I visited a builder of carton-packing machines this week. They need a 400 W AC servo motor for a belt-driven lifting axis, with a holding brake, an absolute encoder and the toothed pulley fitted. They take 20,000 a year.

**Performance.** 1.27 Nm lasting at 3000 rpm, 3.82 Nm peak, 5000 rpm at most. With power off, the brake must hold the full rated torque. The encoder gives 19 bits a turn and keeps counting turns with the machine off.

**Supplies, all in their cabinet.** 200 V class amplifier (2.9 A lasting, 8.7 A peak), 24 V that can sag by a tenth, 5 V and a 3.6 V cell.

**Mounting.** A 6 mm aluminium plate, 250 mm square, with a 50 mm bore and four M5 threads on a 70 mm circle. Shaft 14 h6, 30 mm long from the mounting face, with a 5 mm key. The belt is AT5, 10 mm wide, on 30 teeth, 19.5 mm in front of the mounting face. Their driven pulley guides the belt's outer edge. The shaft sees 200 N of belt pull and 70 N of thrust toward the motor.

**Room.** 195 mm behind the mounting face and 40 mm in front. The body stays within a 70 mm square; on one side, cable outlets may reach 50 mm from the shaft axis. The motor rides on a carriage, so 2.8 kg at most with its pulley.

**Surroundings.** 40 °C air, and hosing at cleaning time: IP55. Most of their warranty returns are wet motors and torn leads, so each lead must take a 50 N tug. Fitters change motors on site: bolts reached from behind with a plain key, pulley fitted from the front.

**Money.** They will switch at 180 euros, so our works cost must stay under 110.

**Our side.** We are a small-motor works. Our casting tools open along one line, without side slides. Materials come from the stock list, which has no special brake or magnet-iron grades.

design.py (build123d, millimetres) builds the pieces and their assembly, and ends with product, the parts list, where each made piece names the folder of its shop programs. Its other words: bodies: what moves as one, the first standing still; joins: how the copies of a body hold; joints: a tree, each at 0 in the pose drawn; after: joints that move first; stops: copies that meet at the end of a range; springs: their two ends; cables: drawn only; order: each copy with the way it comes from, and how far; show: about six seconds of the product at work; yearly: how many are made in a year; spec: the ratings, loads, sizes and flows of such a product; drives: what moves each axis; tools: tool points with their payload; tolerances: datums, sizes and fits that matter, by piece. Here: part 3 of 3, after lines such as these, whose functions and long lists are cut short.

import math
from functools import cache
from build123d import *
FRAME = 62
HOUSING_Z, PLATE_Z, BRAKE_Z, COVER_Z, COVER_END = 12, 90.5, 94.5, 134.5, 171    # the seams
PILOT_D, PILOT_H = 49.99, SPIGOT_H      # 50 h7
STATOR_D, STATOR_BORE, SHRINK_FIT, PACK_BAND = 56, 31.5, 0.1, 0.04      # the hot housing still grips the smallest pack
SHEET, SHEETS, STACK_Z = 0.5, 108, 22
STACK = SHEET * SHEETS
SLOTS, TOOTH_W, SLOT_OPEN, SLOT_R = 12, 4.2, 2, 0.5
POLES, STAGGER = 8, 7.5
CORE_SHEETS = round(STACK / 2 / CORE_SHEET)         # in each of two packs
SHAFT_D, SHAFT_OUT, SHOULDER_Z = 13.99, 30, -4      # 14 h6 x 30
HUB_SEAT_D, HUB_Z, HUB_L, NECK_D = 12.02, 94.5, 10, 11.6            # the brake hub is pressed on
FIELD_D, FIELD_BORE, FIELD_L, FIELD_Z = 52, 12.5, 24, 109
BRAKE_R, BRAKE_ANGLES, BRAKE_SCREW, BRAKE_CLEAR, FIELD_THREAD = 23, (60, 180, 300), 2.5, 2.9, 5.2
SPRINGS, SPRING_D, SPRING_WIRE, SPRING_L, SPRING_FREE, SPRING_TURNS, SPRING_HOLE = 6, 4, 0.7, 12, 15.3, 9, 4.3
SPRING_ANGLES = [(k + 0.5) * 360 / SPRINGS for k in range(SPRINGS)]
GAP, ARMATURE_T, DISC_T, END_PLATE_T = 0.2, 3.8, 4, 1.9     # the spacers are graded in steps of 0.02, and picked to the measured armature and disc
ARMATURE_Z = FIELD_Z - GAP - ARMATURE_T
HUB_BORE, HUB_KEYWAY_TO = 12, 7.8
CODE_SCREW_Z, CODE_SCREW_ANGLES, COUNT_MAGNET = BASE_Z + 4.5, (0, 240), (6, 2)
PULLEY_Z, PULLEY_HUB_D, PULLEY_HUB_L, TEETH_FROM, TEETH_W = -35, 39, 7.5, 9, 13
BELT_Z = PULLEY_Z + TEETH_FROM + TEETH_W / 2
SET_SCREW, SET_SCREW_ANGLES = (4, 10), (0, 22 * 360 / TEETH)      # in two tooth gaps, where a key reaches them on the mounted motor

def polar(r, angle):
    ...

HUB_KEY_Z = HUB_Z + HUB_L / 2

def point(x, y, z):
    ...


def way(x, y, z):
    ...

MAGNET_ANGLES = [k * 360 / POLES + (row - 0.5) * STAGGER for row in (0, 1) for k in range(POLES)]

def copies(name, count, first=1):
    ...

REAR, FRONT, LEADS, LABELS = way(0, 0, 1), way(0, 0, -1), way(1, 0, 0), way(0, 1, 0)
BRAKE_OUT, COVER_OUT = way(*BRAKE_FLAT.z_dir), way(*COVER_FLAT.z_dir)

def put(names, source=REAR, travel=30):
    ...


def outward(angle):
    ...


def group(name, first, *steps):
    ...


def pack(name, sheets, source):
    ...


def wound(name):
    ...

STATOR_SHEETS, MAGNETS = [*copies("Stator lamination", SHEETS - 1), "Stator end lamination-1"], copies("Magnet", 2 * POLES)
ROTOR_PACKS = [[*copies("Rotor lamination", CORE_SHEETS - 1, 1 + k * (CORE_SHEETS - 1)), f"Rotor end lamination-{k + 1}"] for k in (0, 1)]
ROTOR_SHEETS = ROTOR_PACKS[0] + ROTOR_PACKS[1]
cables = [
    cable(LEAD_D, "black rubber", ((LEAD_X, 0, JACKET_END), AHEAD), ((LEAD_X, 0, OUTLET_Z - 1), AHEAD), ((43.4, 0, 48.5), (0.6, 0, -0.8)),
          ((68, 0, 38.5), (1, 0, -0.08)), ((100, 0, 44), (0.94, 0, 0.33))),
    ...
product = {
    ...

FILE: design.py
    "bodies": {
        "frame": ["Stator housing-1"],
        "rotor": ["Shaft-1", *ROTOR_SHEETS, *MAGNETS, "Magnet wrap-1", *copies("Balance ring", 2), "Front bearing inner ring-1", "Rear bearing inner ring-1", "Shaft circlip-1",
                  "Hub key-1", "Brake hub-1", "Friction disc-1", "Encoder hub-1", *copies("Hub set screw", 2), "Code disc-1", "Counting magnet-1",
                  "Shaft key-1", "Pulley-1", "Pulley rim-1", *copies("Pulley set screw", 2)],
        "armature": ["Armature-1"],
    },
    "joins": [
        *[[sheet, "Stator housing-1", "press"] for sheet in STATOR_SHEETS],
        *[[a, b, "press"] for sheets in (STATOR_SHEETS, *ROTOR_PACKS) for a, b in zip(sheets, sheets[1:])],
        ["Stator dowel-1", "Stator housing-1", "press"], ["Brake dowel-1", "Brake body-1", "press"],
        *[[name, "Shaft-1", "press"] for name in (*ROTOR_SHEETS, *copies("Balance ring", 2), "Brake hub-1")],
        # the impregnating varnish bonds insulators, liners, wedges and coils; the pins are set in epoxy before winding, and the cap in silicone
        ["End insulator-1", STATOR_SHEETS[0], "glue"], ["End insulator-2", STATOR_SHEETS[-1], "glue"], ["Terminal cap-1", "Connection board-1", "glue"],
        *[[f"Coil-{k}", other, "glue"] for k in range(1, SLOTS + 1) for other in (f"Slot liner-{k}", *copies("End insulator", 2))],
        *[[f"Slot wedge-{k}", f"Slot liner-{k}", "glue"] for k in range(1, SLOTS + 1)],
        *[[name, other, how] for k, name in enumerate(copies("Terminal pin", 2 * SLOTS))
          for other, how in (("End insulator-2", "glue"), (f"Coil-{1 + k // 2}", "solder"), ("Connection board-1", "solder"))],
        # each magnet is bonded to all the sheets under it, of which the middle one is named
        *[[name, ROTOR_PACKS[k // POLES][CORE_SHEETS // 2], "glue"] for k, name in enumerate(MAGNETS)],
        *[["Magnet wrap-1", name, "glue"] for name in MAGNETS],
        ["Front bearing inner ring-1", "Shaft-1", "press"], ["Rear bearing inner ring-1", "Shaft-1", "press"],
        ["Brake coil-1", "Brake bobbin-1", "glue"], ["Brake bobbin-1", "Brake body-1", "glue"],
        ["Coil socket-1", "Brake body-1", "glue"], ["Coil plug-1", "Coil socket-1", "press"],
        ["Encoder lamp-1", "Encoder base-1", "glue"], ["Code disc-1", "Encoder hub-1", "glue"], ["Counting magnet-1", "Encoder hub-1", "glue"],
        ["Encoder socket-1", "Encoder board-1", "solder"], ["Encoder receiver-1", "Encoder board-1", "solder"],
        ["Encoder plug-1", "Encoder socket-1", "press"],       # it is held by its contacts and by a latch that is not drawn
        *[[name, hood, "press"] for sleeves, hood in ((copies("Outlet sleeve", 2), "Power outlet-1"), (copies("Outlet sleeve", 2, 3), "Power outlet-2"),
                                                      (copies("Brake outlet sleeve", 2), "Brake outlet-1")) for name in sleeves],
        ["Rating label-1", "Stator housing-1", "glue"], ["Disposal label-1", "Encoder cover-1", "glue"],
        ["Pulley rim-1", "Pulley-1", "stake"],
    ],
    "joints": [
        {"name": "brake", "type": "slide", "on": "frame", "moves": "armature", "at": point(0, 0, ARMATURE_Z), "axis": REAR, "range": [0, GAP]},
        {"name": "shaft", "type": "hinge", "on": "frame", "moves": "rotor", "at": point(0, 0, 0), "axis": REAR, "after": {"brake": GAP}},
    ],
    "stops": [{"joint": "brake", "at": 0, "between": ["Armature-1", "Friction disc-1"]}, {"joint": "brake", "at": GAP, "between": ["Armature-1", "Brake body-1"]}],
    "springs": [{"copy": name, "from": ["armature", point(*polar(BRAKE_R, a), FIELD_Z - GAP)], "to": ["frame", point(*polar(BRAKE_R, a), FIELD_Z - GAP + SPRING_L)]}
                for name, a in zip(copies("Brake spring", SPRINGS), SPRING_ANGLES)],
    "drives": [
        {"joint": "shaft", "by": ["Coil-1", "Magnet-1"], "rated": 1.27, "peak": 3.82, "speed": 30000, "brake": True},     # 5000 rpm at most; rated torque up to 3000
    ],
    "tools": [{"on": "Pulley-1", "at": point(0, 0, BELT_Z), "payload_kg": 20}],

    "tolerances": {
        "Shaft": {"features": [{"at": [-SHAFT_D / 2, 0, BELT_Z], "size": [-0.001, 0.01]},                       # 14 h6
                               {"at": [-HUB_SEAT_D / 2, 0, HUB_KEY_Z], "size": "js5"}]},                        # only this press fit keeps the hub off the armature
        "Brake hub": {"features": [{"at": [-HUB_BORE / 2, 0, HUB_L / 2], "size": "H6"}]},
        **{sheet: {"features": [{"at": [-(STATOR_D + SHRINK_FIT) / 2, 0, SHEET / 2], "size": [-PACK_BAND, PACK_BAND]}]} for sheet in ("Stator lamination", "Stator end lamination")},
        "Stator housing": {"features": [{"at": [-STATOR_D / 2, 0, STACK_Z + STACK / 2 - HOUSING_Z], "size": "JS6"}]},
        "Front shield": {"features": [{"at": [-PILOT_D / 2, 0, -PILOT_H / 2], "size": [-0.015, 0.01]}]},        # 50 h7
    },
    "cables": cables,
    "order": [
        # the three packs of sheets are stacked and locked in their dies, and each is handled as one
        pack("stator pack", STATOR_SHEETS, REAR),
        group("stator", "@stator pack", put("End insulator-1", FRONT, 10), put("End insulator-2", REAR, 10), put(copies("Slot liner", SLOTS), REAR, 70),
              put(copies("Terminal pin", 2 * SLOTS), REAR, 10), *[wound(name) for name in copies("Coil", SLOTS)], put(copies("Slot wedge", SLOTS), REAR, 70),
              put("Connection board-1", REAR, 10)),
        group("housed stator", "Stator housing-1", put("Stator dowel-1", LEADS), put("@stator", REAR, 85),
              # the power lead goes through bush, ferrule and gasket before its cores are soldered, while the housing is open
              put("Outlet gasket-1", LEADS), put("Power bush-1", LEADS), put("Lead ferrule-1", REAR),
              group("power hood", "Power outlet-1", put(copies("Outlet sleeve", 2), outward(180), 10)), put("@power hood", LEADS),
              put(copies("Sealing washer", 2), LEADS), put(copies("Outlet screw", 2), LEADS), put("Terminal cap-1")),
        pack("front pack", ROTOR_PACKS[0], REAR), pack("rear pack", ROTOR_PACKS[1], FRONT),
        group("rotor", "Shaft-1", *[put(name, REAR, 140) for name in ("Balance ring-1", "@front pack", "@rear pack", "Balance ring-2")],
              *[put(name, outward(a), 15) for name, a in zip(MAGNETS, MAGNET_ANGLES)], wound("Magnet wrap-1")),
        # the motor is built up on its rotor: the nest holds the shaft, not the frame, so that no pressing force passes through a bearing's balls
        {"put": ["@rotor"]},
        group("front", "Front shield-1", put("Joint seal-1"), put(["Front bearing outer ring-1", "Front bearing inner ring-1"]), put("Bearing retaining ring-1")),
        put("@front", FRONT, 55), put("Shaft circlip-1", FRONT, 35),
        # the stator comes down on guides, which keep it off the magnets
        put("@housed stator", REAR, 155), put(copies("Front screw", 4), FRONT, 45),
        group("centre", "Centre plate-1", put("Stator seal-1", FRONT), put("Joint seal-2"), put("Earth lock washer-1", FRONT), put("Earth lug-1", FRONT), put("Earth screw-1", FRONT)),
        put("@centre", REAR, 75),
        # the shaft stands on its bare output end while the hub and the rear bearing are pressed on, and the frame hangs clear of the nest
        {"put": ["Hub key-1"], "path": [way(5, 0, 0), way(0, 0, 65)]}, put("Brake hub-1", REAR, 62),
        # the brake is closed on a dummy hub that centres its disc, and is tried for gap and release before it goes in
        group("brake", "Brake body-1", put("Brake dowel-1"), group("field coil", "Brake bobbin-1", wound("Brake coil-1")), put("@field coil", FRONT), put("Coil socket-1", FRONT),
              put(copies("Brake spring", SPRINGS), FRONT), put(copies("Brake spacer", 3), FRONT), put("Armature-1", FRONT), put("Friction disc-1", FRONT),
              put("Brake end plate-1", FRONT), put(copies("End plate screw", 3), FRONT)),
        # the housing is filled mouth upward; the brake then holds bearing and wave washer captive
        group("rear", "Brake housing-1", put("Wave washer-1", FRONT, 55), put(["Rear bearing inner ring-1", "Rear bearing outer ring-1"], FRONT, 55), put("@brake", FRONT, 50),
              put(copies("Brake screw", 3)), put("Joint seal-3"), put("Brake gasket-1", BRAKE_OUT), put("Coil plug-1", LEADS), put("Brake bush-1", BRAKE_OUT), put("Brake ferrule-1", BRAKE_OUT),
              group("brake hood", "Brake outlet-1", put(copies("Brake outlet sleeve", 2), BRAKE_OUT, 10)), put("@brake hood", BRAKE_OUT),
              put(copies("Sealing washer", 2, 3), BRAKE_OUT), put(copies("Brake outlet screw", 2), BRAKE_OUT)),
        # with 24 V on the brake, the shaft is turned until the hub finds the disc; a sleeve through the housing's lip presses on the bearing's inner ring
        put("@rear", REAR, 65), put(copies("Tie screw", 4), REAR, 70),
        group("base", "Encoder base-1", put("Encoder lamp-1", FRONT, 20)), put("@base"), put(copies("Base screw", 2)),
        group("disc", "Encoder hub-1", put("Code disc-1"), put("Counting magnet-1")), put("@disc"),
        *[put(name, outward(a)) for name, a in zip(copies("Hub set screw", 2), CODE_SCREW_ANGLES)],
        group("board", "Encoder board-1", put("Encoder socket-1"), put("Encoder receiver-1", FRONT)), put("@board"), put(copies("Board screw", 3)), put("Encoder plug-1"),
        # with the rotor locked by direct current through two phases, the encoder stores its commutation zero; the stub's flat keeps it true at a refit
        # the encoder lead is threaded through hood, bush, ferrule, gasket and cover before its contacts go into the plug
        group("cover", "Encoder cover-1", put("Outlet gasket-2", COVER_OUT), put("Power bush-2", COVER_OUT), put("Lead ferrule-2", FRONT),
              group("encoder hood", "Power outlet-2", put(copies("Outlet sleeve", 2, 3), COVER_OUT, 10)), put("@encoder hood", COVER_OUT),
              put(copies("Sealing washer", 2, 5), COVER_OUT), put(copies("Outlet screw", 2, 3), COVER_OUT)), put("@cover", REAR, 45), put(copies("Cover screw", 4), REAR, 55),
        # this plug comes moulded on the brake lead, which is threaded into its outlet from the bare end
        put("Brake plug-1", LEADS),
        put(["Rating label-1", "Disposal label-1"], LABELS, 10),
        # the rim is wider than the pilot, so in a machine the pulley goes on after the flange is bolted
        put("Shaft key-1", LEADS, 35), group("pulley", "Pulley-1", put("Pulley rim-1")), put("@pulley", FRONT, 35),
        *[put(name, outward(a)) for name, a in zip(copies("Pulley set screw", 2), SET_SCREW_ANGLES)],
    ],
    "show": [{"move": {"brake": GAP}, "seconds": 0.4}, {"move": {"shaft": 720}, "seconds": 3}, {"move": {"shaft": 540}, "seconds": 1.1},
             {"move": {"shaft": 360}, "seconds": 1.1}, {"move": {"brake": 0}, "seconds": 0.4}],
    "spec": {
        "grams": 2460,
        "size": [209, None, FRAME], "volts": 200, "watts": 400, "ip": 55,
        "mates": [["Front shield-1", "PCD 70"]],
        "loads": [{"on": "Pulley-1", "newtons": 200, "way": LEADS, "at": point(0, 0, BELT_Z)},
                  {"on": "Pulley-1", "newtons": 70, "way": REAR, "at": point(0, 0, PULLEY_Z)}, {"joint": "shaft", "newton_metres": 3.82}],
    },
}
